# Lever chain hoist, 3.2 t

## Who needs it and why
Fitters, riggers and line crews lift, pull and align heavy parts where there is no power or crane. One person carries the hoist to the job, hangs it up and works it by hand.

## Volume
- 6,000 a year

## Load and safety
- Rated load 3,200 kg
- No permanent set at 1.5 times the rating; no dropped load at 4 times
- The load, light or heavy, stays where it is when the hand leaves the lever
- One broken spring must not let the load run
- Load chain to the sizes of EN 818-7

## Use
- Hand force at rated load: 450 N at most
- Lever: 400 mm at most, from its axis to its end
- At least 18 mm of lift for each full turn of lever travel
- With no load, the user pulls the chain to length by hand
- Base version lifts at least 350 mm; longer chains to order

## Size and mass
- Hook to hook, drawn up: 480 mm at most
- Body: 200 mm wide and 230 mm deep at most
- Mass with the base chain: 20 kg at most

## What it must fit
- Common slings and shackles at both ends: hook bowl at least 50 mm across, and a 25 mm bar passes into it
- A slack sling must not fall out

## Environment and service
- Outdoors, rain and dust, -30 to +45 °C
- Opened once a year with hand tools for inspection

## Our shop
- We make lifting gear: metal forming, machining and assembly
- Gears are cut with hobs of stock modules only
- Forging dies have one parting plane

# The design

# From the brief to the hoist

## What 3,200 kg asks
The rated pull is 3,200 × 9.81 = 31.4 kN, so the proof pull is 47 kN and the four-times pull 126 kN. The lever works only up to the proof load. At four times, the hooks, chain, sheave, gears and brake just have to hold.

## Chain and sheave
I use one fall of 10 × 30 mm chain, grade 100. Its two legs have 157 mm², which at 1,000 MPa break at 157 kN. An 8 mm chain would break at 101 kN, short of 126. Two falls of thinner chain need a second sheave and a chain anchor, and the lower block can be turned over and twist the falls.

Four pockets draw 240 mm of chain a turn. The sheave torque is 31.4 kN × 240/2π = 1,199 N m. A fifth pocket would add a quarter to that.

## Fitting the gearing into 230 mm
A lift of 18 mm a turn caps the ratio at 240/18 = 13.3.

| Drive | At the brief's limits | Result |
|---|---|---|
| Lever straight on the sheave | 1,199 N m / 0.35 m = 3.4 kN by hand | out |
| One gear pair, 9-tooth pinion | 450 N by hand needs 8.5:1, a 77-tooth wheel even at module 2; side by side, 79 mm wheel radius + 86 mm between axes + 40 mm brake radius = 205 mm | too wide |
| Two stages, one compound gear | 95 and 39 mm faces for the same tooth load; body 288 mm deep | too deep |
| Two stages, two compound gears | 47.5 mm face; body 221 mm deep | chosen |

The pairs are 9:34 at module 2 and 7:22 at module 3, together 11.9:1. With 80% efficiency assumed, the shaft needs 1,199/11.9/0.8 = 126 N m. The middle of the grip is 308 mm out, so the hand gives 410 N.

Two gears share the load only if both bear at once. Each wheel therefore has a large and a small timing hole. One gear goes in with its large hole toward the pinion, the other with its small one.

The load gear sits on eight flutes over 42 of its 47.5 mm; the rest makes room for the snap ring. Counting only the metal inside the flutes, the sheave's shaft sees 133 MPa in shear.

## Holding the load, and letting the chain run free

| Brake | Check | Result |
|---|---|---|
| Self-locking worm | Under 50% efficient: 1,199/13.3/0.5/0.35 = 515 N by hand | out |
| Ratchet alone | Holds, but cannot lower under control | out |
| Screw and friction discs | The load itself tightens it | chosen |

The brake thread is 18 mm with eight starts and a lead of 16 mm. Turning the change gear back 30° frees the discs by 1.3 mm; a two-start thread would need 120°. The price of the steep thread is friction: the brake holds while the lining's coefficient exceeds 8.5 × tan(16.7° + 6°)/26.8 = 0.13. At a coefficient of 0.4 the clamp is 8.8 kN, or 4.3 MPa on the discs.

Two pawls, each with its own spring, block a 24-tooth ratchet wheel. A torsion spring in the handwheel screws the brake shut, so that light loads should hold too. To pull chain through, the user turns the handwheel back until a sprung ball drops into a dimple and keeps the brake open. A load hung on in that state can run, so the ball may hold just firmly enough for a hand to pull the chain, and must give way to more; how firmly has to be worked out and tested. Loads lighter than that pull can still run, which the brief rules out. The nameplate must tell the user to shut the brake before hooking on, but its wording isn't in the model yet, and the buyer has still to be asked whether a warning is enough.

## Frame and hooks
Two 6 mm plates stand 48 mm apart on three stay bolts. The top pin sits near the line of the loaded fall, so the body tilts only about 6° under load. At four times the load each plate carries 63 kN above the pin hole, on two shear planes of 18.6 × 6 mm: 281 MPa.

Each hook swivels on a collar between two bolted yoke halves. Its 22 mm neck sees 83 MPa at the rating. A sprung latch is there to keep a slack sling in.

## Pieces, materials and processes

| Pieces | Material | Process | What it asks of the shape |
|---|---|---|---|
| Side plates | C45 | blank, finish bores | webs of about a thickness |
| Bearing plate | S355 | blank, finish bores | plain outline |
| Covers, spring seat | DC01 | blank, draw or bend | rounded bends |
| Lever, inner shell | S355 | blank, draw | open walls |
| Latches | DC01, zinc | stamp | holes clear of bends |
| Hooks, yokes, end stop | 42CrMo4 | forge, machine, harden | draft, one parting plane |
| Hub, change gear | 42CrMo4 | forge, turn, broach or thread | flat friction faces |
| Sheave | 20MnCr5 | forge, turn, mill, case-harden, grind | flared pocket ends |
| Gears, spindles, pinion shaft | 20MnCr5 | turn, hob, broach, case-harden | run-out for the hob |
| Ratchet wheel, pawls, stripper | 20MnCr5 | blank, case-harden | one flat outline |
| Guide rollers | 42CrMo4 | turn, harden | stepped journals |
| Top pin, chain pins, pawl posts, selector shaft | 42CrMo4 | cold head | round steps |
| Plunger | 20MnCr5 | cold head, case-harden | round steps |
| Stay bolts | 23MnB4 | cold head, roll threads | round steps |
| Lever posts, studs | C10C | cold head | weldable ends |
| Swivel ring | S235 | turn, roll over | a thin lip |
| Bushes | phosphor bronze; CuAl10 on the spindles | turn | flanges |
| Friction discs | phenolic lining | hot press, turn | parallel faces |
| Stop cam | sintered steel | press, sinter | one outline |
| Handwheel, spring holder; selector | A380; zinc | die cast | draft |
| Grip; its dowel | NBR; 11SMnPb30 | mould; saw and tap | low ribs |
| Springs | spring steel | coil or bend | room for coils |
| Nameplate | 5052 aluminium | stamp | flat |

Chain, nuts, screws, washers, circlips, spring pins, rivets and the ball plunger are bought. Our shop doesn't cast, sinter, mould or press linings, so those pieces have to be ordered out.

## Order of assembly
1. Fit latches and springs to the hooks, then close the yokes round the collars.
2. Press the bushes into the gear plate. Stand the stay bolts, sheave, stripper and rollers in it, and close the frame with the brake plate.
3. Pin in the top hook. Fit load gear, snap ring, pinion shaft and the timed compound gears, then the gear cover, which traps the pin's head.
4. Stack hub, disc, ratchet wheel, pawls and second disc. Fit the brake cover, which carries the lever's inner shell, then screw on the change gear.
5. Bolt on the finished lever. Add stop cam, handwheel, freewheel spring, spring holder and shaft nut.
6. Wind in the chain, pin on the bottom hook and end stop, and proof load.

## Check against the brief

The model that follows doesn't yet have the brake's seal, the ball that gives way, the nameplate's wording or an answer to a broken freewheel spring; all four hold up its release.

| Target | Verdict |
|---|---|
| No set at 1.5 times | to be tested |
| No drop at 4 times | to be tested |
| Load stays when the lever is released | missed while the ball can hold the brake open under a load; to be tested with the new ball, with light loads and worn discs; loads too light to move that ball can still run, a miss unless the buyer accepts a warning |
| One broken spring | missed until light loads are shown to hold with the freewheel spring broken, or it has a twin; the twin's room in the handwheel, and a ball that holds against both, have to be worked out; the second pawl has its own spring |
| Chain to the sizes of EN 818-7 | met, 10 × 30 mm |
| Hand force 450 N | to be tested; 410 N estimated |
| Lever 400 mm | met, 361 mm |
| 18 mm a turn | met, 240/11.9 = 20.2 mm |
| Chain pulled by hand | to be tested with the new ball and the seal |
| Lift 350 mm | met, over 400 mm with 24 links |
| Hook to hook 480 mm | met: about 405 mm with the yoke at the sheave, about 440 if it catches the lowest stay bolt |
| Body 200 × 230 mm | met, 178 × 221 mm; 223 deep with the brake open |
| Mass 20 kg | met, 17.9 kg |
| Bowl 50 mm, 25 mm bar | met, 56 mm and 30 mm past the open latch |
| Slack sling stays in | to be tested |
| -30 to +45 °C, outdoors | missed until the brake is sealed against rain; then to be tested |
| Yearly opening | met; handwheel, lever, change gear and brake cover come off in turn with wrenches and keys |
| Hobs of stock modules, one parting plane | met, modules 2 and 3, though the hobs must be ordered with a 25° pressure angle; each forging parts in one plane |
| 6,000 a year | not shown; tool costs and machine hours have to be worked out |

The weak spots are the price of a small body:
- **Gear teeth.** With faces of 38 and 15.5 mm I estimate about 600 MPa at the roots at the rating. Four times that is about all that case-hardened teeth bear once, so there would be no reserve. The faces of both stages are therefore a quarter wider, 47.5 and 19.5 mm, which brings the roots to 600/1.25 = 480 MPa and costs 13.5 mm of depth and about 0.6 kg. Flank pressure is also high, and pitting will limit life; how many lifts the flanks bear must be calculated and tried before release.
- **Pawls.** If both springs break, only a pawl's own weight can bring it in, so the yearly inspection must check both.
- **Discs.** They must stay dry, and are changed before they wear under 2.5 mm. Against rain the brake needs a seal round the change gear, and soaked discs must still hold the load in a test. The seal may drag only lightly, as its drag works to shut the brake while the chain is pulled out by hand; its form and drag have to be worked out together with the ball.

design.py (build123d, millimetres) builds the pieces and their assembly, and ends with product, the parts list, where each made piece names the folder of its shop programs. Its other words: bodies: what moves as one, the first standing still; joins: how the copies of a body hold; joints: a tree, each at 0 in the pose drawn; flexible: thin and springy; stops: copies that meet at the end of a range; couples: gears, screws, belts and cables; followers: pushed along until they touch; springs: their two ends; order: each copy with the way it comes from, and how far; show: about six seconds of the product at work; stands: false if it is held, hung or bolted down; mounted: what a wall, door or bench holds; set: formed after fitting; pushed: stays until it is moved on; carries: the load of its use; yearly: how many are made in a year; spec: the ratings, loads, sizes and flows of such a product; lead: screwed in along its way. Part 1 of 2:

FILE: design.py
"""Ratchet lever chain hoist, 3.2 t on one fall."""
from math import acos, asin, atan2, cos, degrees, hypot, pi, radians, sin, sqrt, tan

from build123d import *

# The pieces of the body have z along the sheave's axis, toward the lever; a size ending in _Z counts from the chain's plane.

UP, FLIP = (Align.CENTER, Align.CENTER, Align.MIN), Rot(0, 180, 0)
RATED_N = 31400
PLAY, FIT, BUSH_FIT, PRESS = 0.3, 0.08, 0.15, 0.07  # end play, running fit, the same in a bush that closes as it is pressed in, press fit

AXIS_HEIGHT, TILT, LEVER_ANGLE, BAR_ANGLE = 530.9, 14, 33.5, 35
TOP_SWIVEL, BOTTOM_SWIVEL, BLOCK_LEAN = -5, 0, 4
SWING = [-47, 71]  # of the body, until the top yoke meets a stay bolt or the chain

# Load chain to the sizes of EN 818-7, and its sheave
CHAIN_D, CHAIN_P, CHAIN_W, LINKS, TOP_LINK = 10, 30, 33, 24, 13
POCKETS, POCKET_FLOOR, POCKET_L, POCKET_W, POCKET_END, POCKET_DRAFT = 4, 28.9, 44, 34.5, 21.5, 5
POCKET_RAMPS = [(4, 49), (15, 60)]  # rise and flare: the first drives the link and keeps it seated, the second lets it swing out
SHEAVE_R, SHEAVE_GROOVE_R, SHEAVE_GROOVE_W, JOURNAL_D, SHAFT_D = 45, 20, 13, 42, 22
WELD_W = 8  # between the marks that trimming leaves on a link's welded leg
FLAT_SPAN, STANDING_SPAN = CHAIN_P + CHAIN_D, CHAIN_P - CHAIN_D - 0.04  # between the points about which the links turn
PITCH_R = hypot(CHAIN_P / sin(pi / 2 / POCKETS), CHAIN_D / cos(pi / 2 / POCKETS)) / 2

# Frame
PLATE_T, COVER_T, INNER_Z = 6, 2.5, 24
OUTER_Z = INNER_Z + PLATE_T
PLATE = [(89, 55.5, 12), (-37.5, 101.5, 28), (-89, 46, 14), (-89, -23, 42), (0, -84.5, 28), (89, -23, 42)]
STAYS, STAY_D, STAY_M, STAY_HOLE, STAY_END = [(-75, 43), (75, 43), (0, -65)], 14, 10, 10.5, 44.8
TOP_PIN, TOP_PIN_D, TOP_PIN_END, TOP_HEAD_D, TOP_HEAD_T = (-33, 69), 18, OUTER_Z + 3, 21, 2.2
ROLLER_R, ROLLER_L, ROLLER_CORE, ROLLER_PIN, ROLLER_BOSS = 16.5, 42, 14, 14, 19
ROLLERS = [(-60, 23.5), (60, -23.5)]  # the first stands above where the loaded fall leaves the sheave
COVER_PINS, COVER_PIN_D, COVER_PIN_L = [(39, -50), (-55, 50)], 5, 10  # hollow; they set the gear cover on its plate
STRIPPER_T, STRIPPER_TOP, STRIPPER_TAB, STRIPPER_BAR = 7, -46, 7.5, 11.5
BUSH_WALL, BUSH_FLANGE, BUSH_PROUD, COVER_FLANGE, SPINDLE_D, BEARING_PLATE_R = 3, 3, 2.7, 1.5, 16, 20
SHEAVE_HALF, SHEAVE_FRONT, GEAR_Z = INNER_Z - BUSH_FLANGE - 0.2, OUTER_Z + 2.3, OUTER_Z + BUSH_FLANGE + PLAY
BRAKE_BULGE, BRAKE_DEPTH = [(79, 20, 34), (-38, 83, 13), (-79, 8, 34), (-79, -31, 34), (0, -52, 60), (79, -31, 34)], 23.5
BRAKE_CROWN, GEAR_CROWN, FOOT_R, EMBOSS_SLOPE = 6, 11, 5, 30  # inside of the covers

# Gears: module, teeth, shift, tip diameter, pressure angle. Their roots see about 480 MPa at the rated load
PINION, WHEEL, SPINDLE, LOAD_GEAR = (2, 9, 0.5, 23.5, 25), (2, 34, 0.02, 72.1, 25), (3, 7, 0.45, 28.8, 25), (3, 22, -0.28, 70.3, 25)
CENTRES, BACKLASH, LOAD_GEAR_W, WHEEL_W, STUB_D, STUB_BORE = 44, 0.12, 47.5, 19.5, 23, 18
SPINDLE_RISE, TIMING_R, TIMING_TEETH = 0.1, 21, 14.5  # so placed and timed, two like compound gears bear at once
FLUTES, FLUTE_D, FLUTE_ROOT = 8, 10, 18.7
SNAP_WIRE, SNAP_GROOVE, SNAP_GROOVE_R, SNAP_EDGE, SNAP_ROOM = 2.5, 39.5, 1.4, 3.75, 47.5  # DIN 7993 A42
RATIO = WHEEL[1] / PINION[1] * LOAD_GEAR[1] / SPINDLE[1]
SHEAVE_END = GEAR_Z + LOAD_GEAR_W
WHEEL_Z = SHEAVE_END + 0.8
BEARING_Z = WHEEL_Z + WHEEL_W + PLAY + COVER_FLANGE
GEAR_DEPTH, GEAR_ROOM_R = BEARING_Z + PLATE_T - OUTER_Z, 37.5
PINION_NECK, NECK_R = 16, 2  # where the hob runs out; the corners of this neck and of the hooks' are round

# Brake
DISC_D, DISC_BORE, DISC_T = 65, 40.4, 3.6
HUB_Z, HUB_FLANGE, HUB_L, HUB_D, HUB_FLATS, HUB_CORNERS = SHEAVE_FRONT + 0.4, 5, 17, 40, 18.3, 20.8
RATCHET_TEETH, RATCHET_R, RATCHET_ROOT, RATCHET_T = 24, 40.5, 35, 5.6
RATCHET_Z = HUB_Z + HUB_FLANGE + DISC_T
POST_R, POST_ANGLES, POST_D, POST_BASE, POST_TAIL = 53, (15, 180), 10, 18, 14
PAWL_T, PAWL_EYE, PAWL_BORE, PAWL_LAG = 5, 11, 10.2, 30.5  # the tooth that it has dropped behind lies PAWL_LAG degrees behind its post
PAWL = [(-3.9, -1.4), (-21.3, -17.5, 0.6), (-14.9, -20.5, 2), (5.4, -8.7)]
PAWL_WIRE, PAWL_COIL_R, ANCHOR, ANCHOR_D = 1.2, 10.2, (10.2, -12), 1.5
PAWL_SPRING = [("FEED", 3), ("BEND", 90, 2.4), ("FEED", 9.6), ("TURN", 90), ("BEND", 1634, PAWL_COIL_R, 1.7), ("FEED", 11.8), ("TURN", 90), ("BEND", 90, 2.4), ("FEED", 4.6)]
THREAD_D, THREAD_P, STARTS, THREAD_PLAY, BRAKE_OPEN = 18, 2, 8, 0.25, 30  # Tr18 x 16 P2: it holds while the discs' friction is over 0.13
WEAR_ROOM, WEAR_TURN = 3, 60  # the change gear screws inward as the discs wear to 2.5
LEAD, THREAD_MOUTH = STARTS * THREAD_P, THREAD_D + 1
CHANGE_Z, CHANGE_FRONT, CHANGE_BOSS = RATCHET_Z + RATCHET_T + DISC_T, 82.5, 60
CHANGE_TEETH, CHANGE_R, CHANGE_ROOT, GAP_W, GAP_R, TEETH_Z, TEETH_W = 14, 37, 32.6, 10, 2, 63.5, 11
CAM_Z, CAM_T, CAM_R, CAM_REACH, CAM_W, CAM_POCKET = 76, 17.5, 13, 24, 14, 8.5
KEY_D, KEY_FLATS = 15.3, 13.5  # six flats and eight starts set the stop cam in steps of 15 degrees
NUT_Z, SHAFT_M, SHAFT_END = 98, 8, 109
BALL_M, BALL_BODY_L, BALL_D, BALL_STROKE, BALL_AT, BALL_Z = 8, 16, 4.5, 1.5, 17.5, CAM_Z - 0.2  # a ball plunger in the stop cam
DIMPLE_D = 3.4  # in the change gear: the ball drops in and holds the brake open for freewheeling
FREE_WIRE, FREE_COIL_R, FREE_COIL, FREE_PITCH, FREE_BEND, FREE_PRELOAD = 1.8, 26, 1244, 2.2, 3.6, 110  # screws the brake shut, with new discs and with worn ones
LEG_R, LEG_HOLE, LEG_DEPTH = hypot(FREE_COIL_R, FREE_BEND), 2.4, 6.5  # its legs stand in the change gear and in the spring holder

# Handwheel and its centre
HANDWHEEL_R, RIM_R, HANDWHEEL_L, RIM_L, HANDWHEEL_BORE, HANDWHEEL_FLOOR, SCALLOPS = 33.5, 36.8, 27.5, 9, 60, 3, 10
SCREW_R, SCREW_ANGLES, SCREW_DEPTH = 19.5, (105, 195, 285), 8
HOLDER_R, HOLDER_FACE, HOLDER_T, BAR_H, BAR_W, BOSS_R, RECESS_R = 29.5, 5.2, 2.5, 9, 9, 12.5, 9.7
HOLDER_Z, HOLDER_WEB = CAM_Z + CAM_T + PLAY, 2  # the nut clamps the web on the shaft's shoulder

# Lever: x across, the arm along -y
LEVER_T, LEVER_Z, LEVER_EDGE, BEAD, LEVER_END = 2.5, 80, 4.5, 1.2, -354
KNEE, LEAN, ARM_DEPTH, SEAM_Z = -147, 5, 22, 68
LEVER_HEAD = [(0, 56, 100), (36, 51, 15), (46, -6, 70), (35.5, -38, 40)]
LEVER_ARM = [(34, -115, 200), (27, -175, 200), (18, -264, 100)]
SHELL_END, SHELL_Z = -164, OUTER_Z + BRAKE_DEPTH + COVER_T + PLAY
RING_BORE, RING_NECK, RING_D, RING_FLANGE = 66, 69, 71, 76
LEVER_BOLTS = [(-21, 39.5), (21, 39.5)]
LEVER_STUDS, SPACER_D = [(-17, -108), (17, -108)], 10
LEVER_ROOM = LEVER_Z - SHELL_Z - 2 * LEVER_T
SELECTOR_Y, THROW, SELECTOR_R, SELECTOR_H, SELECTOR_D, SELECTOR_PIN, SELECTOR_Z = -50, 30, 10.5, 11, 10, 3, LEVER_Z + 2.2
BLADE, BLADE_T = [(6, 1), (37, 1), (37, 20, 3), (19, 20, 3), (11, 10), (6, 10)], 6
SEAT_D, SEAT_FLAT, CHANGE_PAWL_Z, CHANGE_PAWL_T, CHANGE_PAWL_EYE = 12, 4.6, 66, 6, 12.2
CHANGE_PAWL = [(0, -13, 2), (3.8, -16.3, 1), (12, -6.5), (25.7, 3.5, 2), (26.4, 12.2, 2), (0, -4)]  # right half
SEAT_Y, SEAT_L, SEAT_W, SEAT_H, SEAT_T = -72, 44, 16, 15.5, 1.2
PLUNGER_Y, PLUNGER_D, PLUNGER_HEAD, STEM_D, PLUNGER_L = -64.6, 7, 18, 4, 57
SEAT_GUIDES, SEAT_PILOT = [(1, PLUNGER_D + PLAY), (-1, STEM_D + PLAY)], 4
NAMEPLATE, NAMEPLATE_T = [(25.3, -65.5, 2), (24, -115), (20.8, -145, 2)], 0.5
NAME_RIVETS = [(-21.5, -69.5), (21.5, -69.5), (-17.8, -141), (17.8, -141)]
NAME_HOLES = [(at, 3.1) for at in NAME_RIVETS]
GRIP_Y, GRIP_L, GRIP_W, GRIP_H, RIB_PITCH, RIBS, GRIP_SCREW = -256, 104, 44, 29, 16, 5, 51
DOWEL_D, DOWEL_L, DOWEL_THREAD = 8, GRIP_W - 5, 10  # passes through grip and lever, with a screw in each end

# Hooks: the shank along y. Each station is the inner point, the outer point, and the thickness of the inner rim and of the web outside it
BOWL_R, BOWL_Y, SHOULDER_R = 28, -72, 16
SHANK_D, COLLAR_D, COLLAR_Y, COLLAR_H, COLLAR_CONE = 22, 30, 14, 11, 1.2
HOOK_NECK = [((16, 1.5), (-16, 1.5), 29.5, 26.5), ((15, -12), (-20, -8), 28, 24), ((6, -26), (-29, -14), 29, 22), ((-8, -40), (-43, -24), 31, 21), ((-21.5, -54), (-57, -43), 32, 21)]
HOOK_BOWL = [(180, 36, 32, 21), (210, 37, 32, 21), (240, 38, 32, 20), (270, 38, 32, 20), (300, 37, 29, 19), (330, 34, 25, 17)]  # angle and depth in place of the points
HOOK_TIP = [((31, -73), (59, -79), 21, 15), ((37, -62), (56, -63), 16, 13), ((42, -53), (55, -53), 12, 10), ((44, -46), (56, -47), 10, 8), ((48, -42), (53, -42), 4, 3.2)]
PIPS = [(-3, -24, 13), (-26, -99, 14.6), (39, -76, 9.3)]
LATCH_GUARD = 36, -68
LATCH_PIVOT, LUG_R, LUG_T, LATCH_ANGLE, LATCH_OPEN = (24, -11), 6, 7.5, -75, 66
LATCH_T, LATCH_W, LATCH_BACK, LATCH_L, LATCH_HOLE, LATCH_NOTCH, NOTCH_W, NOTCH_R = 1.5, 23, 9, 50, 5.3, 41, 15.5, 5
LATCH_WIRE, LATCH_COIL_R, LATCH_COIL, LATCH_PITCH, LATCH_PRELOAD, LATCH_LEG, ARBOR_R = 1, 5.5, 1551, 1.1, 50, 42, 4.6

# Yokes and end stop
YOKE_W, YOKE_T, WING_T, DRAFT, YOKE_HOLE = 38, 20, 8, 6, 6.4
TOP_EYE, TOP_SCREWS = 39, [(-26, 11), (26, 11)]
BOTTOM_EYE, BOTTOM_SCREWS = 55, [(x, y) for x in (-26, 26) for y in (17, 48)]
TOP_WING, BOTTOM_WING = [(36, 1, 9), (36, 17, 9), (15, 44, 3)], [(33.5, 8, 6), (33.5, 57, 9)]
EYE_BOSS_R, EYE_BOSS_T = 14, INNER_Z - 0.5  # centres the top yoke between the plates
PIN_D, PIN_GRIP, PIN_M, PIN_L, PIN_HEAD, PIN_SOCKET, YOKE_SLOT = 12.7, 25, 10, 36, 16, (8, 4.5), 11
STOP_TOP, STOP_W, STOP_T, STOP_FLANGE, STOP_BOSS, LOOP_BOTTOM, LOOP_BAR = 13, 72, 34, 8, 17, -67, 7
STOP_SLOT, LINK_SLOT, STOP_FLOOR = CHAIN_W + 3, 12, -17

NUTS = {5: (8, 4.7, 6.2), 6: (10, 5.2, 7), 8: (13, 6.8, 9.2), 10: (16, 8.4, 11.4)}  # ISO 7040: flats, hexagon, height
CHAIN_NUT = 17, 6.5, 10  # DIN 985 M10
SPRING_WASHERS = {5: (9.2, 1.2), 6: (11.8, 1.6)}  # DIN 127 B: outside, thickness
CIRCLIPS = {10: (9.6, 1, 1.8, 3.3), 12: (11.5, 1, 2.1, 3.3)}  # DIN 471: groove, thickness, width, lug


def polar(r, angle, at=(0, 0)):
    return at[0] + r * cos(radians(angle)), at[1] + r * sin(radians(angle))


def mirrored(half):
    """Corners of the right half, followed by those of the left."""
    return half + [(-x, *rest) for x, *rest in half[::-1] if x]


def outline(corners):
    """A face from corners (x, y) or (x, y, radius)."""
    with BuildSketch() as face:
        with BuildLine():
            Polyline([c[:2] for c in corners], close=True)
        make_face()
        for x, y, r in (c for c in corners if len(c) == 3):
            fillet(face.vertices().sort_by_distance((x, y, 0))[0], r)
    return face.sketch


def turned(profile):
    """A round body about z from corners (r, z)."""
    with BuildPart() as body:
        with BuildSketch(Plane.XZ):
            add(outline(profile))
        revolve()
    return body.part


def ring(bore, d, length):
    return turned([(bore / 2, 0), (d / 2, 0), (d / 2, length), (bore / 2, length)])


def pad(face, height, edge, angle=DRAFT):
    """A drafted pad with a rounded top edge."""
    with BuildPart() as body:
        extrude(face, height, dir=(0, 0, 1))
        draft(body.faces().filter_by(Plane.XY, reverse=True), Plane.XY, angle)
        fillet(body.edges().group_by(Axis.Z)[-1], edge)
    return body.part


def teeth(module, count, shift, tip, pressure, thinner=BACKLASH, root=None, corner=0.3):
    """An involute outline with a tooth on +x."""
    alpha, pitch = radians(pressure), module * count / 2
    base, root = pitch * cos(alpha), root or pitch + (shift - 1.25) * module
    half = (module * (pi / 2 + 2 * shift * tan(alpha)) - thinner) / 2 / pitch + tan(alpha) - alpha
    radii = [max(base, root) + (tip / 2 - max(base, root)) * f for f in (0, 0.08, 0.3, 0.6, 1)]
    flank = [(r, degrees(half - tan(acos(base / r)) + acos(base / r))) for r in radii]
    foot, step = flank[0][1], 360 / count
    with BuildSketch() as face:
        with BuildLine():
            for at in (k * step for k in range(count)):
                for side in (-1, 1):
                    Spline([polar(r, at + side * a) for r, a in flank])
                    if root < base:
                        Line(polar(root, at + side * foot), polar(base, at + side * foot))
                CenterArc((0, 0), tip / 2, at - flank[-1][1], 2 * flank[-1][1])
                CenterArc((0, 0), root, at + foot, step - 2 * foot)
        make_face()
        fillet([v for v in face.vertices() if hypot(v.X, v.Y) < root + 0.01], corner * module)
    return face.sketch


def gaps(gear, start, end):
    """What a hob takes from a blank between two heights."""
    with BuildPart() as cut:
        with BuildSketch(Plane.XY.offset(start)):
            Circle(gear[3] / 2 + 1)
            add(teeth(*gear[:3], gear[3] + 0.1, gear[4]), mode=Mode.SUBTRACT)
        extrude(amount=end - start)
    return cut.part


def hex_hole(flats, corner=0.8):
    with BuildSketch() as hole:
        RegularPolygon(flats / 2, 6, major_radius=False, rotation=30)
        fillet(hole.vertices(), corner)
    return hole.sketch


def root_r(gear):
    return gear[0] * (gear[1] / 2 + gear[2] - 1.25)


def ridge_width(r):
    return THREAD_P / 2 + 2 * (THREAD_D / 2 - THREAD_P / 4 - r) * tan(radians(15))


def brake_thread(minor, major, thicker, start, end):
    """The screw of the brake between two heights: eight right-hand trapezoidal ridges."""
    def half(r):
        return (ridge_width(r) + thicker) * 180 / LEAD

    with BuildSketch(Plane.XY.offset(start)) as section:
        with BuildLine():
            for at in (360 * (k / STARTS + start / LEAD) for k in range(STARTS)):
                for side in (-1, 1):
                    ThreePointArc([polar(r, at + side * half(r)) for r in (minor / 2, (minor + major) / 4, major / 2)])
                CenterArc((0, 0), major / 2, at - half(major / 2), 2 * half(major / 2))
                CenterArc((0, 0), minor / 2, at + half(minor / 2), 360 / STARTS - 2 * half(minor / 2))
        make_face()
    return Solid.extrude_linear_with_rotation(section.sketch.face(), (0, 0, start), (0, 0, end - start), 360 * (end - start) / LEAD)


def bent_wire(d, start, heading, toward, moves):
    """Wire that is fed, turned about itself, and bent (angle, radius) or coiled (angle, radius, pitch)."""
    at, way, toward = Vector(start), Vector(heading), Vector(toward)
    with BuildPart() as wire:
        with BuildLine():
            for word, amount, *bend in moves:
                if word == "FEED":
                    at = Line(at, at + way * amount) @ 1
                elif word == "TURN":
                    toward = toward.rotate(Axis((0, 0, 0), way), amount)
                else:
                    normal, steps = Axis((0, 0, 0), way.cross(toward)), amount // 60 + 1
                    turn, climb = amount / steps, normal.direction * sum(bend[1:]) / (2 * pi * bend[0])
                    for k in range(steps):  # two tangent arcs a step
                        chord, onward = (toward - toward.rotate(normal, turn) + climb * radians(turn)) * bend[0], way.rotate(normal, turn)
                        first, last = (way + climb * (k > 0)).normalized(), (onward + climb * (k < steps - 1)).normalized()
                        along = (first + last).dot(chord.normalized())
                        lead = chord.length / (along + hypot(along, (first - last).length))
                        middle, end = at + (chord + (first - last) * lead) / 2, at + chord
                        TangentArc(at, middle, tangent=first)
                        TangentArc(end, middle, tangent=-last)
                        at, way, toward = end, onward, toward.rotate(normal, turn)
        with BuildSketch(Plane(start, z_dir=heading)):
            Circle(d / 2)
        sweep()
    return wire.part


# ---- Frame and chain path

POSTS = [Rot(0, 0, a) * Pos(POST_R, 0) for a in POST_ANGLES]
SPINDLES, BEARING_SEATS = ([(-CENTRES, y), (CENTRES, y)] for y in (SPINDLE_RISE, 0))
SHEAVE_SEAT, SPINDLE_SEAT = JOURNAL_D + 2 * BUSH_WALL, SPINDLE_D + 2 * BUSH_WALL
STAY_HOLES, ROLLER_HOLES = [(at, STAY_HOLE) for at in STAYS], [(at, ROLLER_PIN) for at in ROLLERS]
GEAR_HOLES = STAY_HOLES + ROLLER_HOLES + [(TOP_PIN, TOP_PIN_D)]
BRAKE_HOLES = GEAR_HOLES + [(polar(POST_R, a), POST_TAIL) for a in POST_ANGLES]
ANCHORS = [tuple((post * Pos(ANCHOR)).position)[:2] for post in POSTS]
GEAR_RIM, COVER_PIN_HOLES = [(-x, y, r) for x, y, r in PLATE[::-1]], [((-x, y), COVER_PIN_D) for x, y in COVER_PINS]


def drilled(blank, holes):
    with BuildPart() as piece:
        add(blank)
        for at, d in holes:
            with Locations(at):
                Hole(d / 2)
    return piece.part


def stripper_slot():
    with BuildSketch() as slot:
        with Locations((0, STRIPPER_TOP - STRIPPER_TAB / 2)):
            RectangleRounded(STRIPPER_T + 0.4, STRIPPER_TAB + 0.4, 0.5)
    return slot.sketch


def side_plate(holes):
    with BuildPart() as plate:
        with BuildSketch():
            add(outline(PLATE))
            Circle(SHEAVE_SEAT / 2, mode=Mode.SUBTRACT)
            add(stripper_slot(), mode=Mode.SUBTRACT)
        extrude(amount=PLATE_T)
    return drilled(plate.part, holes)


def make_brake_plate():
    return side_plate(BRAKE_HOLES + [(at, ANCHOR_D) for at in ANCHORS])


def make_gear_plate():
    return side_plate(GEAR_HOLES + [(at, SPINDLE_SEAT) for at in SPINDLES] + [(at, COVER_PIN_D) for at in COVER_PINS])


def cover_form(bulge, depth, crown, skin):
    """All that lies under a cover's inner face (skin 0) or its outer face (skin COVER_T)."""
    with BuildPart() as form:
        with Locations((0, 0, -20)):
            Box(300, 300, 20 + skin, align=UP)
        with BuildSketch():
            add(bulge)
            if skin:
                offset(amount=skin)
        extrude(amount=depth + skin)
        fillet(form.edges().group_by(Axis.Z)[-1], crown + skin)
        fillet(form.faces().filter_by(Plane.XY).sort_by(Axis.Z)[1].inner_wires()[0].edges(), FOOT_R - skin)
    return form.part


def brake_cover_form(skin):
    return cover_form(outline(BRAKE_BULGE), BRAKE_DEPTH, BRAKE_CROWN, skin)


def gear_cover_form(skin):
    r, height = TOP_HEAD_D / 2 + 1 + skin * tan(radians(EMBOSS_SLOPE / 2)), TOP_HEAD_T + PLAY
    foot = r + height / tan(radians(EMBOSS_SLOPE))
    with BuildSketch() as bulge:
        SlotCenterToCenter(2 * CENTRES, 2 * GEAR_ROOM_R)
    with BuildPart() as form:
        add(cover_form(bulge.sketch, GEAR_DEPTH, GEAR_CROWN, skin))
        with Locations((-TOP_PIN[0], TOP_PIN[1], skin)):  # the emboss that traps the top pin's head
            add(bored([(foot + 2, -1), (foot + 2, 0), (foot, 0, FOOT_R - skin), (r, height, FOOT_R + skin)], 0))
    return form.part


def cover(form, rim, holes):
    with BuildPart() as shell:
        extrude(outline(rim), 100, both=True)
        add(form(COVER_T), mode=Mode.INTERSECT)
        add(form(0), mode=Mode.SUBTRACT)
    return drilled(shell.part, STAY_HOLES + holes)


def make_brake_cover():
    return cover(brake_cover_form, PLATE, [((0, 0), RING_NECK)])


def make_gear_cover():
    return cover(gear_cover_form, GEAR_RIM, COVER_PIN_HOLES)


def make_bearing_plate():
    """Welded into the gear cover, it seats the outer bushes of both compound gears."""
    with BuildPart() as plate:
        with BuildSketch():
            SlotCenterToCenter(2 * CENTRES, 2 * BEARING_PLATE_R)
            with Locations(BEARING_SEATS):
                Circle(SPINDLE_SEAT / 2, mode=Mode.SUBTRACT)
        extrude(amount=PLATE_T)
    return plate.part


def both_ends(half):
    return [(r, -z) for r, z in half[::-1]] + half


PILOT_R, TOP_PIN_R = STAY_HOLE / 2 - 0.05, TOP_PIN_D / 2 - 0.1
STAY_BOLT = both_ends([(STAY_D / 2, INNER_Z - 0.3), (STAY_D / 2 - 0.3, INNER_Z), (PILOT_R, INNER_Z), (PILOT_R, OUTER_Z - 1), (STAY_M / 2, OUTER_Z - 0.3),
                       (STAY_M / 2, STAY_END - 0.7), (STAY_M / 2 - 0.9, STAY_END), (0, STAY_END)])
ROLLER = both_ends([(ROLLER_R, ROLLER_L / 2 - 1), (ROLLER_R - 1, ROLLER_L / 2), (ROLLER_BOSS / 2, ROLLER_L / 2), (ROLLER_BOSS / 2, INNER_Z - PLAY),
                    (ROLLER_PIN / 2 - 0.1, INNER_Z - PLAY), (ROLLER_PIN / 2 - 0.1, OUTER_Z - 1), (ROLLER_PIN / 2 - 0.6, OUTER_Z - 0.5), (0, OUTER_Z - 0.5)])
TOP_PIN_PROFILE = [(0, -OUTER_Z - TOP_HEAD_T), (TOP_HEAD_D / 2, -OUTER_Z - TOP_HEAD_T), (TOP_HEAD_D / 2, -OUTER_Z), (TOP_PIN_R, -OUTER_Z),
                   (TOP_PIN_R, TOP_PIN_END - 1.5), (TOP_PIN_R - 0.8, TOP_PIN_END), (0, TOP_PIN_END)]


def make_stay_bolt():
    return turned(STAY_BOLT)


def make_top_pin():
    return turned(TOP_PIN_PROFILE)


def make_guide_roller():
    with BuildPart() as roller:
        add(turned(ROLLER))
        with Locations((0, 0, -SHEAVE_GROOVE_W / 2)):
            add(ring(ROLLER_CORE, 3 * ROLLER_R, SHEAVE_GROOVE_W), mode=Mode.SUBTRACT)
    return roller.part


def make_stripper():
    tongue, tip, tab, bar = SHEAVE_GROOVE_W / 2 - 1.5, -SHEAVE_GROOVE_R - 1.5, STRIPPER_TOP - STRIPPER_TAB, STRIPPER_TOP - STRIPPER_BAR
    with BuildPart() as stripper:
        with BuildSketch():
            add(outline(mirrored([(tongue, tip, 3), (tongue, STRIPPER_TOP, 2), (OUTER_Z - 0.5, STRIPPER_TOP, 1), (OUTER_Z - 0.5, tab, 1), (INNER_Z - PLAY, tab, 0.3), (INNER_Z - PLAY, bar, 1)])))
        extrude(amount=STRIPPER_T)
    return stripper.part


def bush_profile(bore, flange, length):
    """The outside of a flanged bush; the flange bears at z = 0."""
    r = bore / 2 + BUSH_WALL + PRESS / 2
    return [(bore / 2 + BUSH_WALL + 2, -flange), (bore / 2 + BUSH_WALL + 2, 0), (r, 0), (r, length - 0.7), (r - 0.3, length)]


SHEAVE_BUSH = bush_profile(JOURNAL_D, BUSH_FLANGE, SHEAVE_FRONT - PLAY - INNER_Z)
GEAR_BUSH, COVER_BUSH = bush_profile(SPINDLE_D, BUSH_FLANGE, PLATE_T + BUSH_PROUD), bush_profile(SPINDLE_D, COVER_FLANGE, PLATE_T - PLAY)
GREASE_W, GREASE_R = 3, SPINDLE_D / 2 + 0.7  # a groove along the side that bears no load


def bored(profile, bore):
    return turned([(bore / 2, profile[0][1]), *profile, (bore / 2, profile[-1][1])])


def make_sheave_bush():
    return bored(SHEAVE_BUSH, JOURNAL_D)


def spindle_bush(profile):
    with BuildPart() as bush:
        add(bored(profile, SPINDLE_D))
        with Locations((GREASE_R / 2, 0)):
            Box(GREASE_R, GREASE_W, 30, mode=Mode.SUBTRACT)
    return bush.part


def make_gear_bush():
    return spindle_bush(GEAR_BUSH)


def make_cover_bush():
    return spindle_bush(COVER_BUSH)


JOURNAL_R, SNAP_Z = (JOURNAL_D - BUSH_FIT) / 2, SNAP_EDGE - SHEAVE_END
SHEAVE = [(JOURNAL_R - 0.5, -SHEAVE_END), (JOURNAL_R, 0.8 - SHEAVE_END), (JOURNAL_R, -SHEAVE_HALF), (SHEAVE_R, -SHEAVE_HALF),
          (SHEAVE_R, SHEAVE_HALF), (JOURNAL_R, SHEAVE_HALF), (JOURNAL_R, SHEAVE_FRONT - 0.8), (JOURNAL_R - 0.5, SHEAVE_FRONT)]
SHEAVE_MOUTH = [(SHAFT_D / 2 + 0.15, -SHEAVE_END), (SHAFT_D / 2 - 0.3, 2 - SHEAVE_END)]


def clip_groove(d):
    return ring(CIRCLIPS[d][0], d + 2, CIRCLIPS[d][1] + 0.1)


def pocket():
    """The bed of one flat link, facing +x; its oval ends lie along the link's crown."""
    with BuildPart() as bed:
        height, run = 0, POCKET_L / 2 - POCKET_END
        for rise, flare in [(0, 0)] + POCKET_RAMPS:
            height, run = height + rise, run + rise * tan(radians(flare))
            half = POCKET_W / 2 + height * tan(radians(POCKET_DRAFT))
            with BuildSketch(Plane.YZ.offset(POCKET_FLOOR + height)):
                with BuildLine():
                    for side in (1, -1):
                        EllipticalCenterArc((side * run, 0), POCKET_END, half, start_angle=-90 * side, arc_size=180)
                        Line((side * run, side * half), (-side * run, side * half))
                make_face()
        loft(ruled=True)
    return bed.part


def flutes(d):
    with BuildSketch() as face:
        with PolarLocations(FLUTE_ROOT + FLUTE_D / 2, FLUTES):
            Circle(d / 2)
    return face.sketch


def make_load_sheave():
    with BuildPart() as sheave:
        add(bored(SHEAVE, SHAFT_D))
        with PolarLocations(0, POCKETS, 180 / POCKETS):
            add(pocket(), mode=Mode.SUBTRACT)
        with Locations((0, 0, -SHEAVE_GROOVE_W / 2)):
            add(ring(2 * SHEAVE_GROOVE_R, 3 * SHEAVE_R, SHEAVE_GROOVE_W), mode=Mode.SUBTRACT)
        add(bored(SHEAVE_MOUTH, 0), mode=Mode.SUBTRACT)
        with Locations((0, 0, SNAP_Z)):
            Torus(SNAP_GROOVE / 2 + SNAP_GROOVE_R, SNAP_GROOVE_R, mode=Mode.SUBTRACT)
        with BuildSketch(Plane.XY.offset(-SHEAVE_END)):
            add(flutes(FLUTE_D))
        extrude(amount=LOAD_GEAR_W, mode=Mode.SUBTRACT)
    return sheave.part


# ---- Gears and brake

SHAFT_R, PINION_Z, THREAD_Z, KEY_END = (SHAFT_D - FIT) / 2, -SHEAVE_END - 0.2, HUB_Z + HUB_L + 6, NUT_Z - HOLDER_WEB
PINION_END, THREAD_NECK = -WHEEL_Z - WHEEL_W - 0.5, THREAD_D - THREAD_P - 0.7
SHAFT = [(0, PINION_END), (PINION[3] / 2, PINION_END), (PINION[3] / 2, PINION_Z), (SHAFT_R, PINION_Z), (SHAFT_R, HUB_Z), (HUB_CORNERS / 2, HUB_Z),
         (HUB_CORNERS / 2, HUB_Z + HUB_L - 1.4), (THREAD_D / 2, HUB_Z + HUB_L), (THREAD_D / 2, CAM_Z), (KEY_D / 2, CAM_Z), (KEY_D / 2, KEY_END),
         (SHAFT_M / 2, KEY_END), (SHAFT_M / 2, SHAFT_END - 1), (SHAFT_M / 2 - 1, SHAFT_END), (0, SHAFT_END)]
HOB_NECK = [(15, PINION_Z), (root_r(PINION) - 0.05, PINION_Z, NECK_R), (root_r(PINION) - 0.05, PINION_Z + PINION_NECK, NECK_R), (15, PINION_Z + PINION_NECK)]
SHAFT_NECKS = [(THREAD_NECK, HUB_Z + HUB_L, 6), (6.4, KEY_END, 2)]  # diameter, from, width
SHAFT_FLATS = [(HUB_FLATS - FIT, HUB_Z), (KEY_FLATS, CAM_Z)]  # hexagons: across, from


def make_pinion_shaft():
    with BuildPart() as shaft:
        add(turned(SHAFT))
        add(turned(HOB_NECK), mode=Mode.SUBTRACT)
        for d, z, width in SHAFT_NECKS + [(THREAD_NECK, THREAD_Z, CAM_Z - THREAD_Z)]:
            with Locations((0, 0, z)):
                add(ring(d, 30, width), mode=Mode.SUBTRACT)
        add(gaps(PINION, PINION_END, PINION_Z + NECK_R), mode=Mode.SUBTRACT)
        for flats, z in SHAFT_FLATS:
            with Locations((0, 0, z)), PolarLocations(flats / 2 + 2, 6):
                Box(4, flats, SHAFT_END - z, align=UP, mode=Mode.SUBTRACT)
        with Locations((0, 0, CHANGE_Z)):
            add(brake_thread(THREAD_D - THREAD_P - 2 * THREAD_PLAY, THREAD_D, -THREAD_PLAY, THREAD_Z - CHANGE_Z, CAM_Z - CHANGE_Z))
    return shaft.part


SPINDLE_R, SPINDLE_L, STUB_Z = (SPINDLE_D - BUSH_FIT) / 2, WHEEL_Z + WHEEL_W - GEAR_Z, WHEEL_Z - GEAR_Z
SPINDLE_FOOT, SPINDLE_TOP = INNER_Z - BUSH_PROUD - GEAR_Z, GEAR_DEPTH + OUTER_Z - GEAR_Z - 0.6
SPINDLE_PROFILE = [(0, SPINDLE_FOOT), (SPINDLE_R - 0.5, SPINDLE_FOOT), (SPINDLE_R, SPINDLE_FOOT + 0.5), (SPINDLE_R, 0), (SPINDLE[3] / 2, 0), (SPINDLE[3] / 2, STUB_Z), (STUB_D / 2 - 0.1, STUB_Z),
                   (STUB_D / 2 - 0.1, SPINDLE_L), (SPINDLE_R, SPINDLE_L), (SPINDLE_R, SPINDLE_TOP - 0.5), (SPINDLE_R - 0.5, SPINDLE_TOP), (0, SPINDLE_TOP)]


def make_gear_spindle():
    """The small gear of a compound gear; its teeth run on as stubs, which key the wheel."""
    with BuildPart() as spindle:
        add(turned(SPINDLE_PROFILE))
        add(gaps(SPINDLE, 0, SPINDLE_L), mode=Mode.SUBTRACT)
    return spindle.part


def stub_bore():
    return teeth(*SPINDLE[:3], STUB_D, SPINDLE[4], 0, STUB_BORE / 2, 0.1)


def spur_gear(gear, bore, width):
    with BuildPart() as wheel:
        with BuildSketch():
            add(teeth(*gear))
            add(bore, mode=Mode.SUBTRACT)
        extrude(amount=width)
    return wheel.part


TIMING_HOLES = [((TIMING_R, 0), 5), (polar(TIMING_R, -360 * TIMING_TEETH / WHEEL[1]), 3)]


def make_gear_wheel():
    """The large hole lies in line with a tooth and a stub. The first gear goes in with this hole toward the pinion, the second with the small one."""
    return drilled(spur_gear(WHEEL, stub_bore(), WHEEL_W), TIMING_HOLES)


SNAP_RECESS = SNAP_EDGE + SNAP_WIRE / 2 + 0.1


def fluted_bore():
    with BuildSketch() as bore:
        Circle(JOURNAL_D / 2)
        add(flutes(FLUTE_D - BUSH_FIT), mode=Mode.SUBTRACT)
        fillet(bore.vertices(), 0.5)
    return bore.sketch


def make_load_gear():
    with BuildPart() as gear:
        add(spur_gear(LOAD_GEAR, fluted_bore(), LOAD_GEAR_W))
        Cylinder(SNAP_ROOM / 2, SNAP_RECESS, align=UP, mode=Mode.SUBTRACT)
    return gear.part


HUB = [(DISC_D / 2, 0), (DISC_D / 2, HUB_FLANGE), (HUB_D / 2 - 0.1, HUB_FLANGE), (HUB_D / 2 - 0.1, HUB_L - 0.5), (HUB_D / 2 - 0.6, HUB_L)]


def make_brake_hub():
    with BuildPart() as hub:
        add(bored(HUB, 0))
        extrude(hex_hole(HUB_FLATS), HUB_L, dir=(0, 0, 1), mode=Mode.SUBTRACT)
    return hub.part


def make_friction_disc():
    return ring(DISC_BORE, DISC_D, DISC_T)


RATCHET = [(*polar(r, 360 * k / RATCHET_TEETH), 0.5) for k in range(RATCHET_TEETH) for r in (RATCHET_R, RATCHET_ROOT)]


def make_ratchet_wheel():
    with BuildPart() as wheel:
        with BuildSketch():
            add(outline(RATCHET))
            Circle(HUB_D / 2, mode=Mode.SUBTRACT)
        extrude(amount=RATCHET_T)
    return wheel.part


def make_brake_pawl():
    with BuildPart() as pawl:
        with BuildSketch():
            add(outline(PAWL))
            Circle(PAWL_EYE)
            Circle(PAWL_BORE / 2, mode=Mode.SUBTRACT)
        extrude(amount=PAWL_T)
    return pawl.part


PAWL_SEAT = RATCHET_Z + PLAY - OUTER_Z
POST_CLIP = PAWL_SEAT + PAWL_T + 0.2
POST = [(POST_TAIL / 2, -PLATE_T), (POST_TAIL / 2, 0), (POST_BASE / 2, 0), (POST_BASE / 2, PAWL_SEAT), (POST_D / 2, PAWL_SEAT), (POST_D / 2, POST_CLIP + 2.5), (POST_D / 2 - 0.5, POST_CLIP + 3)]
POST_HEAD = [(POST_TAIL / 2 + 1.5, -PLATE_T - 1.3), (POST_TAIL / 2 + 1.5, -PLATE_T)]  # riveted over behind the plate


def make_pawl_post(tail=POST_HEAD):
    with BuildPart() as post:
        add(bored(tail + POST, 0))
        with Locations((0, 0, POST_CLIP)):
            add(clip_groove(POST_D), mode=Mode.SUBTRACT)
    return post.part


PAWL_SPRING_START = (*ANCHOR, -4), (0, 0, 1), (0, 1, 0)


def make_pawl_spring():
    return bent_wire(PAWL_WIRE, *PAWL_SPRING_START, PAWL_SPRING)


CHANGE_L, TEETH_FROM = CHANGE_FRONT - CHANGE_Z, TEETH_Z - CHANGE_Z
HUB_ROOM_R, HUB_ROOM = HUB_D / 2 + 0.5, HUB_Z + HUB_L + WEAR_ROOM - CHANGE_Z
CHANGE_GEAR = [(DISC_D / 2, 0), (DISC_D / 2, TEETH_FROM), (CHANGE_R, TEETH_FROM), (CHANGE_R, TEETH_FROM + TEETH_W), (CHANGE_BOSS / 2 - 0.2, TEETH_FROM + TEETH_W),
               (CHANGE_BOSS / 2 - 0.2, CHANGE_L - 0.5), (CHANGE_BOSS / 2 - 0.7, CHANGE_L)]
SCREWS, DIMPLE, GAP_ANGLE = [polar(SCREW_R, a) for a in SCREW_ANGLES], polar(BALL_AT, -BRAKE_OPEN), -90 - LEVER_ANGLE - BAR_ANGLE


def cam_room():
    """What the stop cam sweeps while the brake opens, and while the discs wear."""
    opened, worn = polar(CAM_W / 2, -BRAKE_OPEN - 90), polar(CAM_W / 2, WEAR_TURN + 90)
    with BuildSketch() as room:
        Polygon((0, 0), opened, polar(60, -BRAKE_OPEN, opened), polar(60, WEAR_TURN, worn), worn, align=None)
        Circle(CAM_REACH + 1, mode=Mode.INTERSECT)
        Circle(CAM_R + 1)
        fillet([v for v in room.vertices() if abs(v.Y) > 1], 3.2)
    return room.sketch


def make_change_gear():
    with BuildPart() as gear:
        add(bored(CHANGE_GEAR, 0))
        with BuildSketch(Plane.XY.offset(TEETH_FROM)):
            with PolarLocations(CHANGE_ROOT + 5, CHANGE_TEETH, GAP_ANGLE):
                RectangleRounded(10, GAP_W, GAP_R)
        extrude(amount=TEETH_W, mode=Mode.SUBTRACT)
        with BuildSketch(Plane.XY.offset(CHANGE_L)):
            add(cam_room())
        extrude(amount=-CAM_POCKET, mode=Mode.SUBTRACT)
        with Locations([(*at, CHANGE_L) for at in SCREWS]):
            Hole(2.5, SCREW_DEPTH)
            Hole(2.1, SCREW_DEPTH + 3)
        with Locations((-LEG_R, 0, CHANGE_L)):
            Hole(LEG_HOLE / 2, LEG_DEPTH)
        with Locations((*DIMPLE, CHANGE_L - CAM_POCKET - DIMPLE_D / 2)):
            Cone(0, DIMPLE_D / 2, DIMPLE_D / 2, align=UP, mode=Mode.SUBTRACT)
        Cylinder(HUB_ROOM_R, HUB_ROOM, align=UP, mode=Mode.SUBTRACT)
        for z, inward in ((HUB_ROOM, 1), (CHANGE_L - CAM_POCKET, -1)):
            add(turned([(0, z), (THREAD_MOUTH / 2, z), (0, z + inward * THREAD_MOUTH / 2)]), mode=Mode.SUBTRACT)
        add(brake_thread(THREAD_D - THREAD_P, THREAD_D + 2 * THREAD_PLAY, 0, -1, CHANGE_L - CAM_POCKET + 1), mode=Mode.SUBTRACT)
    return gear.part


def key_hole():
    return hex_hole(KEY_FLATS + 0.2)


def cam_outline():
    with BuildSketch() as face:
        with Locations((CAM_REACH / 2, 0)):
            RectangleRounded(CAM_REACH, CAM_W, 4)
        Circle(CAM_R)
        fillet([v for v in face.vertices() if 0 < v.X < CAM_R], 2)
    return face.sketch


def make_stop_cam():
    with BuildPart() as cam:
        with BuildSketch():
            add(cam_outline())
            add(key_hole(), mode=Mode.SUBTRACT)
        extrude(amount=CAM_T)
        with Locations((BALL_AT, 0)):
            Hole(BALL_M / 2)
    return cam.part


FREE_SPRING = [("FEED", 5), ("BEND", 90, FREE_BEND), ("TURN", -90), ("BEND", FREE_COIL, FREE_COIL_R, -FREE_PITCH), ("TURN", -90), ("BEND", 90, FREE_BEND), ("FEED", 3.6)]
FREE_SPRING_START = (-LEG_R, 0, -4.4), (0, 0, 1), (FREE_BEND / LEG_R, FREE_COIL_R / LEG_R, 0)


def make_freewheel_spring():
    return bent_wire(FREE_WIRE, *FREE_SPRING_START, FREE_SPRING)


def make_handwheel():
    """A scalloped cup, which houses the freewheel spring."""
    step, bore = HANDWHEEL_L - RIM_L, HANDWHEEL_BORE / 2
    with BuildPart() as wheel:
        add(turned([(0, 0), (HANDWHEEL_R, 0, 1.5), (HANDWHEEL_R + 0.7, step), (RIM_R, step), (RIM_R - 0.2, HANDWHEEL_L, 1), (bore + 0.8, HANDWHEEL_L, 1), (bore, HANDWHEEL_FLOOR, 1), (0, HANDWHEEL_FLOOR)]))
        with Locations((0, 0, step)), PolarLocations(RIM_R + 12.2, SCALLOPS, 180 / SCALLOPS - BAR_ANGLE):
            Cone(14, 14.3, RIM_L, align=UP, mode=Mode.SUBTRACT)
        with Locations((0, 0, HANDWHEEL_L)), PolarLocations(RIM_R - 2, 2, -BAR_ANGLE):
            Box(12, 6, 1.6, mode=Mode.SUBTRACT)  # index notches
        with BuildSketch():
            add(cam_room())
            with Locations(*SCREWS, (-LEG_R, 0)):
                Circle(2.75)
        extrude(amount=HANDWHEEL_FLOOR, mode=Mode.SUBTRACT)
    return wheel.part


def leg_hole():
    return Pos(LEG_R, 0, HOLDER_FACE - HOLDER_T) * bored([(LEG_HOLE / 2 + 0.4, 0), (LEG_HOLE / 2 - 0.1, LEG_DEPTH)], 0)


def make_spring_holder():
    with BuildPart() as holder:
        add(turned([(0, 0), (CAM_R - 1, 0), (CAM_R, HOLDER_FACE - HOLDER_T), (HOLDER_R, HOLDER_FACE - HOLDER_T), (HOLDER_R - 0.1, HOLDER_FACE), (BOSS_R, HOLDER_FACE),
                    (BOSS_R - 0.5, HOLDER_FACE + BAR_H, 0.8), (0, HOLDER_FACE + BAR_H)]))
        for width, height in ((BAR_W, BAR_H - 2), (BAR_W / 2, BAR_H - 0.9)):  # the bar and the ridge along it
            with BuildSketch(mode=Mode.PRIVATE) as bar:
                RectangleRounded(2 * HOLDER_R - 1.5, width, 1.5)
            with Locations((0, 0, HOLDER_FACE)):
                add(pad(bar.sketch, height, 0.6, 3))
        floor = NUT_Z - HOLDER_Z
        with Locations((0, 0, floor)):
            Cone(RECESS_R, RECESS_R + 0.5, HOLDER_FACE + BAR_H - floor, align=UP, mode=Mode.SUBTRACT)
        extrude(Pos(0, 0, floor - HOLDER_WEB) * key_hole(), -floor, taper=-1, mode=Mode.SUBTRACT)
        Hole(SHAFT_M / 2 + 0.2)
        add(leg_hole(), mode=Mode.SUBTRACT)
    return holder.part


# ---- Lever

def arm_z(y):
    """Height of the lever's edge beads."""
    return LEVER_Z + BEAD + max(KNEE - y, 0) * tan(radians(LEAN))


def half_width(y):
    sides = LEVER_HEAD[-1:] + LEVER_ARM
    return next((a[0] + (b[0] - a[0]) * (y - a[1]) / (b[1] - a[1]) for a, b in zip(sides, sides[1:]) if y >= b[1]), sides[-1][0])


def across(corners):
    """A side view (y, z), drawn right across the lever."""
    with BuildPart() as body:
        with BuildSketch(Plane.YZ):
            add(outline(corners))
        extrude(amount=70, both=True)
    return body.part


SEAM = [(70, SEAM_Z), (-110, SEAM_Z), (SHELL_END - 8, arm_z(SHELL_END - 8) - ARM_DEPTH), (LEVER_END, arm_z(LEVER_END) - ARM_DEPTH)]
GRIP_PLACE = Pos(0, GRIP_Y, arm_z(GRIP_Y) - ARM_DEPTH / 2) * Rot(90 - LEAN, 0, 0)
GRIP_HOLE = GRIP_PLACE * Pos(0, 0, GRIP_SCREW)
SHELL = mirrored(LEVER_HEAD + LEVER_ARM[:1] + [(half_width(SHELL_END), SHELL_END, 12)])
LEVER_HOLES = [((0, 0), CHANGE_BOSS), ((0, SELECTOR_Y), SELECTOR_D)] + [(at, 6.6) for at in LEVER_BOLTS] + NAME_HOLES
SHELL_HOLES = [((0, 0), RING_D), ((0, SELECTOR_Y), SEAT_D + 0.1)] + [(at, 6.6) for at in LEVER_STUDS]


def lever_form(skin):
    """All that lies under the lever's outer face (skin 0) or its inner face (skin LEVER_T)."""
    end = LEVER_END - 20
    with BuildPart() as form:
        with BuildSketch(Plane.XY.offset(50)):
            add(outline(mirrored(LEVER_HEAD + LEVER_ARM + [(LEVER_ARM[-1][0], end, 10)])))
            if skin:
                offset(amount=-skin)
        extrude(amount=70)
        top = [(70, LEVER_Z), (-27, LEVER_Z, 40), (-41, LEVER_Z + BEAD, 40), (KNEE, LEVER_Z + BEAD, 40), (end - 5, arm_z(end - 5)), (end - 5, 130), (70, 130)]
        add(across([(y, z - skin, *r) for y, z, *r in top]), mode=Mode.SUBTRACT)
        crown = [e for f in form.faces() if f.normal_at().Z > 0.9 for e in f.edges()]
        fillet([e for e in crown if crown.count(e) == 1], LEVER_EDGE - skin)
        for y in (-20, LEVER_ARM[0][1], KNEE, LEVER_ARM[1][1], LEVER_ARM[2][1], end - 5):  # the sunk panel between the beads
            half, z = half_width(y) - 7.6 + skin / 4, arm_z(y) - BEAD + 0.1 - skin
            with BuildSketch(Plane.XZ.offset(-y)):
                Polygon((half, z), (half + 3, z + 1.8), (-half - 3, z + 1.8), (-half, z), align=None)
        loft(ruled=True, mode=Mode.SUBTRACT)
    return form.part


def make_lever():
    with BuildPart() as lever:
        add(lever_form(0))
        add(lever_form(LEVER_T), mode=Mode.SUBTRACT)
        add(across(SEAM + [(LEVER_END, 130), (70, 130)]), mode=Mode.INTERSECT)
        with Locations(GRIP_HOLE * Rot(0, 90, 0)):
            Hole(DOWEL_D / 2 + 0.1)
    return drilled(lever.part, LEVER_HOLES)


def shell_form(skin):
    with BuildPart() as form:
        with BuildSketch(Plane.XY.offset(SHELL_Z + skin)):
            add(outline(SHELL))
            if skin:
                offset(amount=-skin)
        extrude(amount=20 - skin)
        fillet(form.edges().group_by(Axis.Z)[0], LEVER_EDGE - skin)
    return form.part

def make_inner_shell():
    with BuildPart() as shell:
        add(shell_form(0))
        add(shell_form(LEVER_T), mode=Mode.SUBTRACT)
        add(across([(y, z - 0.2) for y, z in SEAM] + [(LEVER_END, 130), (70, 130)]), mode=Mode.SUBTRACT)
    return drilled(shell.part, SHELL_HOLES)


RING_SEAT = LEVER_T + 2 * PLAY
RING = [(RING_NECK / 2 - 0.05, -COVER_T), (RING_NECK / 2 - 0.05, 0), (RING_D / 2 - 0.2, 0), (RING_D / 2 - 0.2, RING_SEAT), (RING_FLANGE / 2, RING_SEAT), (RING_FLANGE / 2, RING_SEAT + 2)]
RING_LIP = [(RING_NECK / 2 + 1.5, -COVER_T - 1.2), (RING_NECK / 2 + 1.5, -COVER_T)]  # rolled over inside the brake cover
LEVER_STUD = [(SPACER_D / 2, 0), (SPACER_D / 2, LEVER_ROOM), (3, LEVER_ROOM), (3, LEVER_ROOM + 10.4), (2.4, LEVER_ROOM + 11)]


def make_swivel_ring(lip=RING_LIP):
    return bored(lip + RING, RING_BORE)


def make_lever_post():
    return ring(6, SPACER_D, LEVER_ROOM)


def make_lever_stud():
    return bored(LEVER_STUD, 0)


def selector_casting():
    with BuildPart() as selector:
        add(turned([(0, 0), (SELECTOR_R - 0.1, 0), (SELECTOR_R, BLADE[0][1]), (SELECTOR_R - 0.3, SELECTOR_H, 1), (0, SELECTOR_H)]))
        with BuildPart() as blade:
            with BuildSketch(Plane.YZ):
                add(outline([(-y, *rest) for y, *rest in BLADE]))
            extrude(amount=BLADE_T, both=True)
            with BuildSketch():
                RectangleRounded(BLADE_T, 2 * BLADE[1][0] - 0.2, 2)
            extrude(amount=25, taper=1.5, mode=Mode.INTERSECT)
    return selector.part


def make_selector():
    with BuildPart() as selector:
        add(selector_casting())
        Hole(SELECTOR_D / 2)
        with Locations(Plane((0, 0, SELECTOR_H / 2), z_dir=(1, 0, 0))):
            Hole(SELECTOR_PIN / 2)
    return selector.part


SELECTOR_CLIP_Z = CHANGE_PAWL_Z - CIRCLIPS[SEAT_D][1] - 0.1
SELECTOR_SHAFT = [(SEAT_D / 2 - 0.4, SHELL_Z + 0.1), (SEAT_D / 2 - 0.05, SHELL_Z + 0.4), (SEAT_D / 2 - 0.05, CHANGE_PAWL_Z + CHANGE_PAWL_T),
                  (7.5, CHANGE_PAWL_Z + CHANGE_PAWL_T), (7.5, LEVER_Z - LEVER_T - PLAY), (SELECTOR_D / 2 - 0.1, LEVER_Z - LEVER_T - PLAY),
                  (SELECTOR_D / 2 - 0.1, SELECTOR_Z + SELECTOR_H - 0.5), (SELECTOR_D / 2 - 0.6, SELECTOR_Z + SELECTOR_H)]


def make_selector_shaft():
    with BuildPart() as shaft:
        add(bored(SELECTOR_SHAFT, 0))
        with Locations((0, 0, SELECTOR_CLIP_Z)):
            add(clip_groove(SEAT_D), mode=Mode.SUBTRACT)
        with Locations((0, SEAT_FLAT + 2, 0)):  # on the side that the pawl does not press into the shell
            Box(SEAT_D, 4, CHANGE_PAWL_Z + CHANGE_PAWL_T, align=UP, mode=Mode.SUBTRACT)
        with Locations(Plane((0, 0, SELECTOR_Z + SELECTOR_H / 2), z_dir=(1, 0, 0))):
            Hole(SELECTOR_PIN / 2)
    return shaft.part


def make_change_pawl():
    """Two noses above; below, a notch for neutral between two ramps on which the plunger tips a nose into the change gear."""
    with BuildPart() as pawl:
        with BuildSketch():
            add(outline(mirrored(CHANGE_PAWL)))
            Circle(CHANGE_PAWL_EYE)
            Circle(SEAT_D / 2, mode=Mode.SUBTRACT)
            with Locations((0, SEAT_FLAT + 1.05)):
                Rectangle(SEAT_D, 2)
        extrude(amount=CHANGE_PAWL_T)
    return pawl.part


PLUNGER_DROP = LEVER_Z - LEVER_T - CHANGE_PAWL_Z - CHANGE_PAWL_T / 2
PLUNGER = [(0, 0), (PLUNGER_D / 2, 0, 3), (PLUNGER_D / 2, PLUNGER_HEAD), (STEM_D / 2, PLUNGER_HEAD), (STEM_D / 2, PLUNGER_L - 0.5), (STEM_D / 2 - 0.5, PLUNGER_L), (0, PLUNGER_L)]
DETENT_SPRING = 0.8, 6.6, PLUNGER_Y - PLUNGER_HEAD - (SEAT_Y - SEAT_L + SEAT_T)  # wire, outside, fitted length; the pawl clicks before the unloaded brake slips


def make_plunger():
    return turned(PLUNGER)


def make_detent_spring():
    wire, outer, length = DETENT_SPRING
    return ring(outer - 2 * wire, outer, length)


def channel(width, height, t):
    """The section of a sheet that is bent to a U."""
    return outline(mirrored([(width / 2, 0, 2 * t), (width / 2, height), (width / 2 - t, height), (width / 2 - t, t, t)]))


def make_spring_seat():
    with BuildPart() as seat:
        with BuildSketch(Plane.YZ):
            add(channel(SEAT_L, SEAT_H, SEAT_T))
        extrude(amount=SEAT_W / 2, both=True)
        for side, d in SEAT_GUIDES:
            with Locations(Plane((0, side * SEAT_L / 2, PLUNGER_DROP), z_dir=(0, side, 0))):
                Hole(d / 2, 2 * SEAT_T)
        Hole(SEAT_PILOT / 2, SEAT_T)  # locates it for welding
    return seat.part
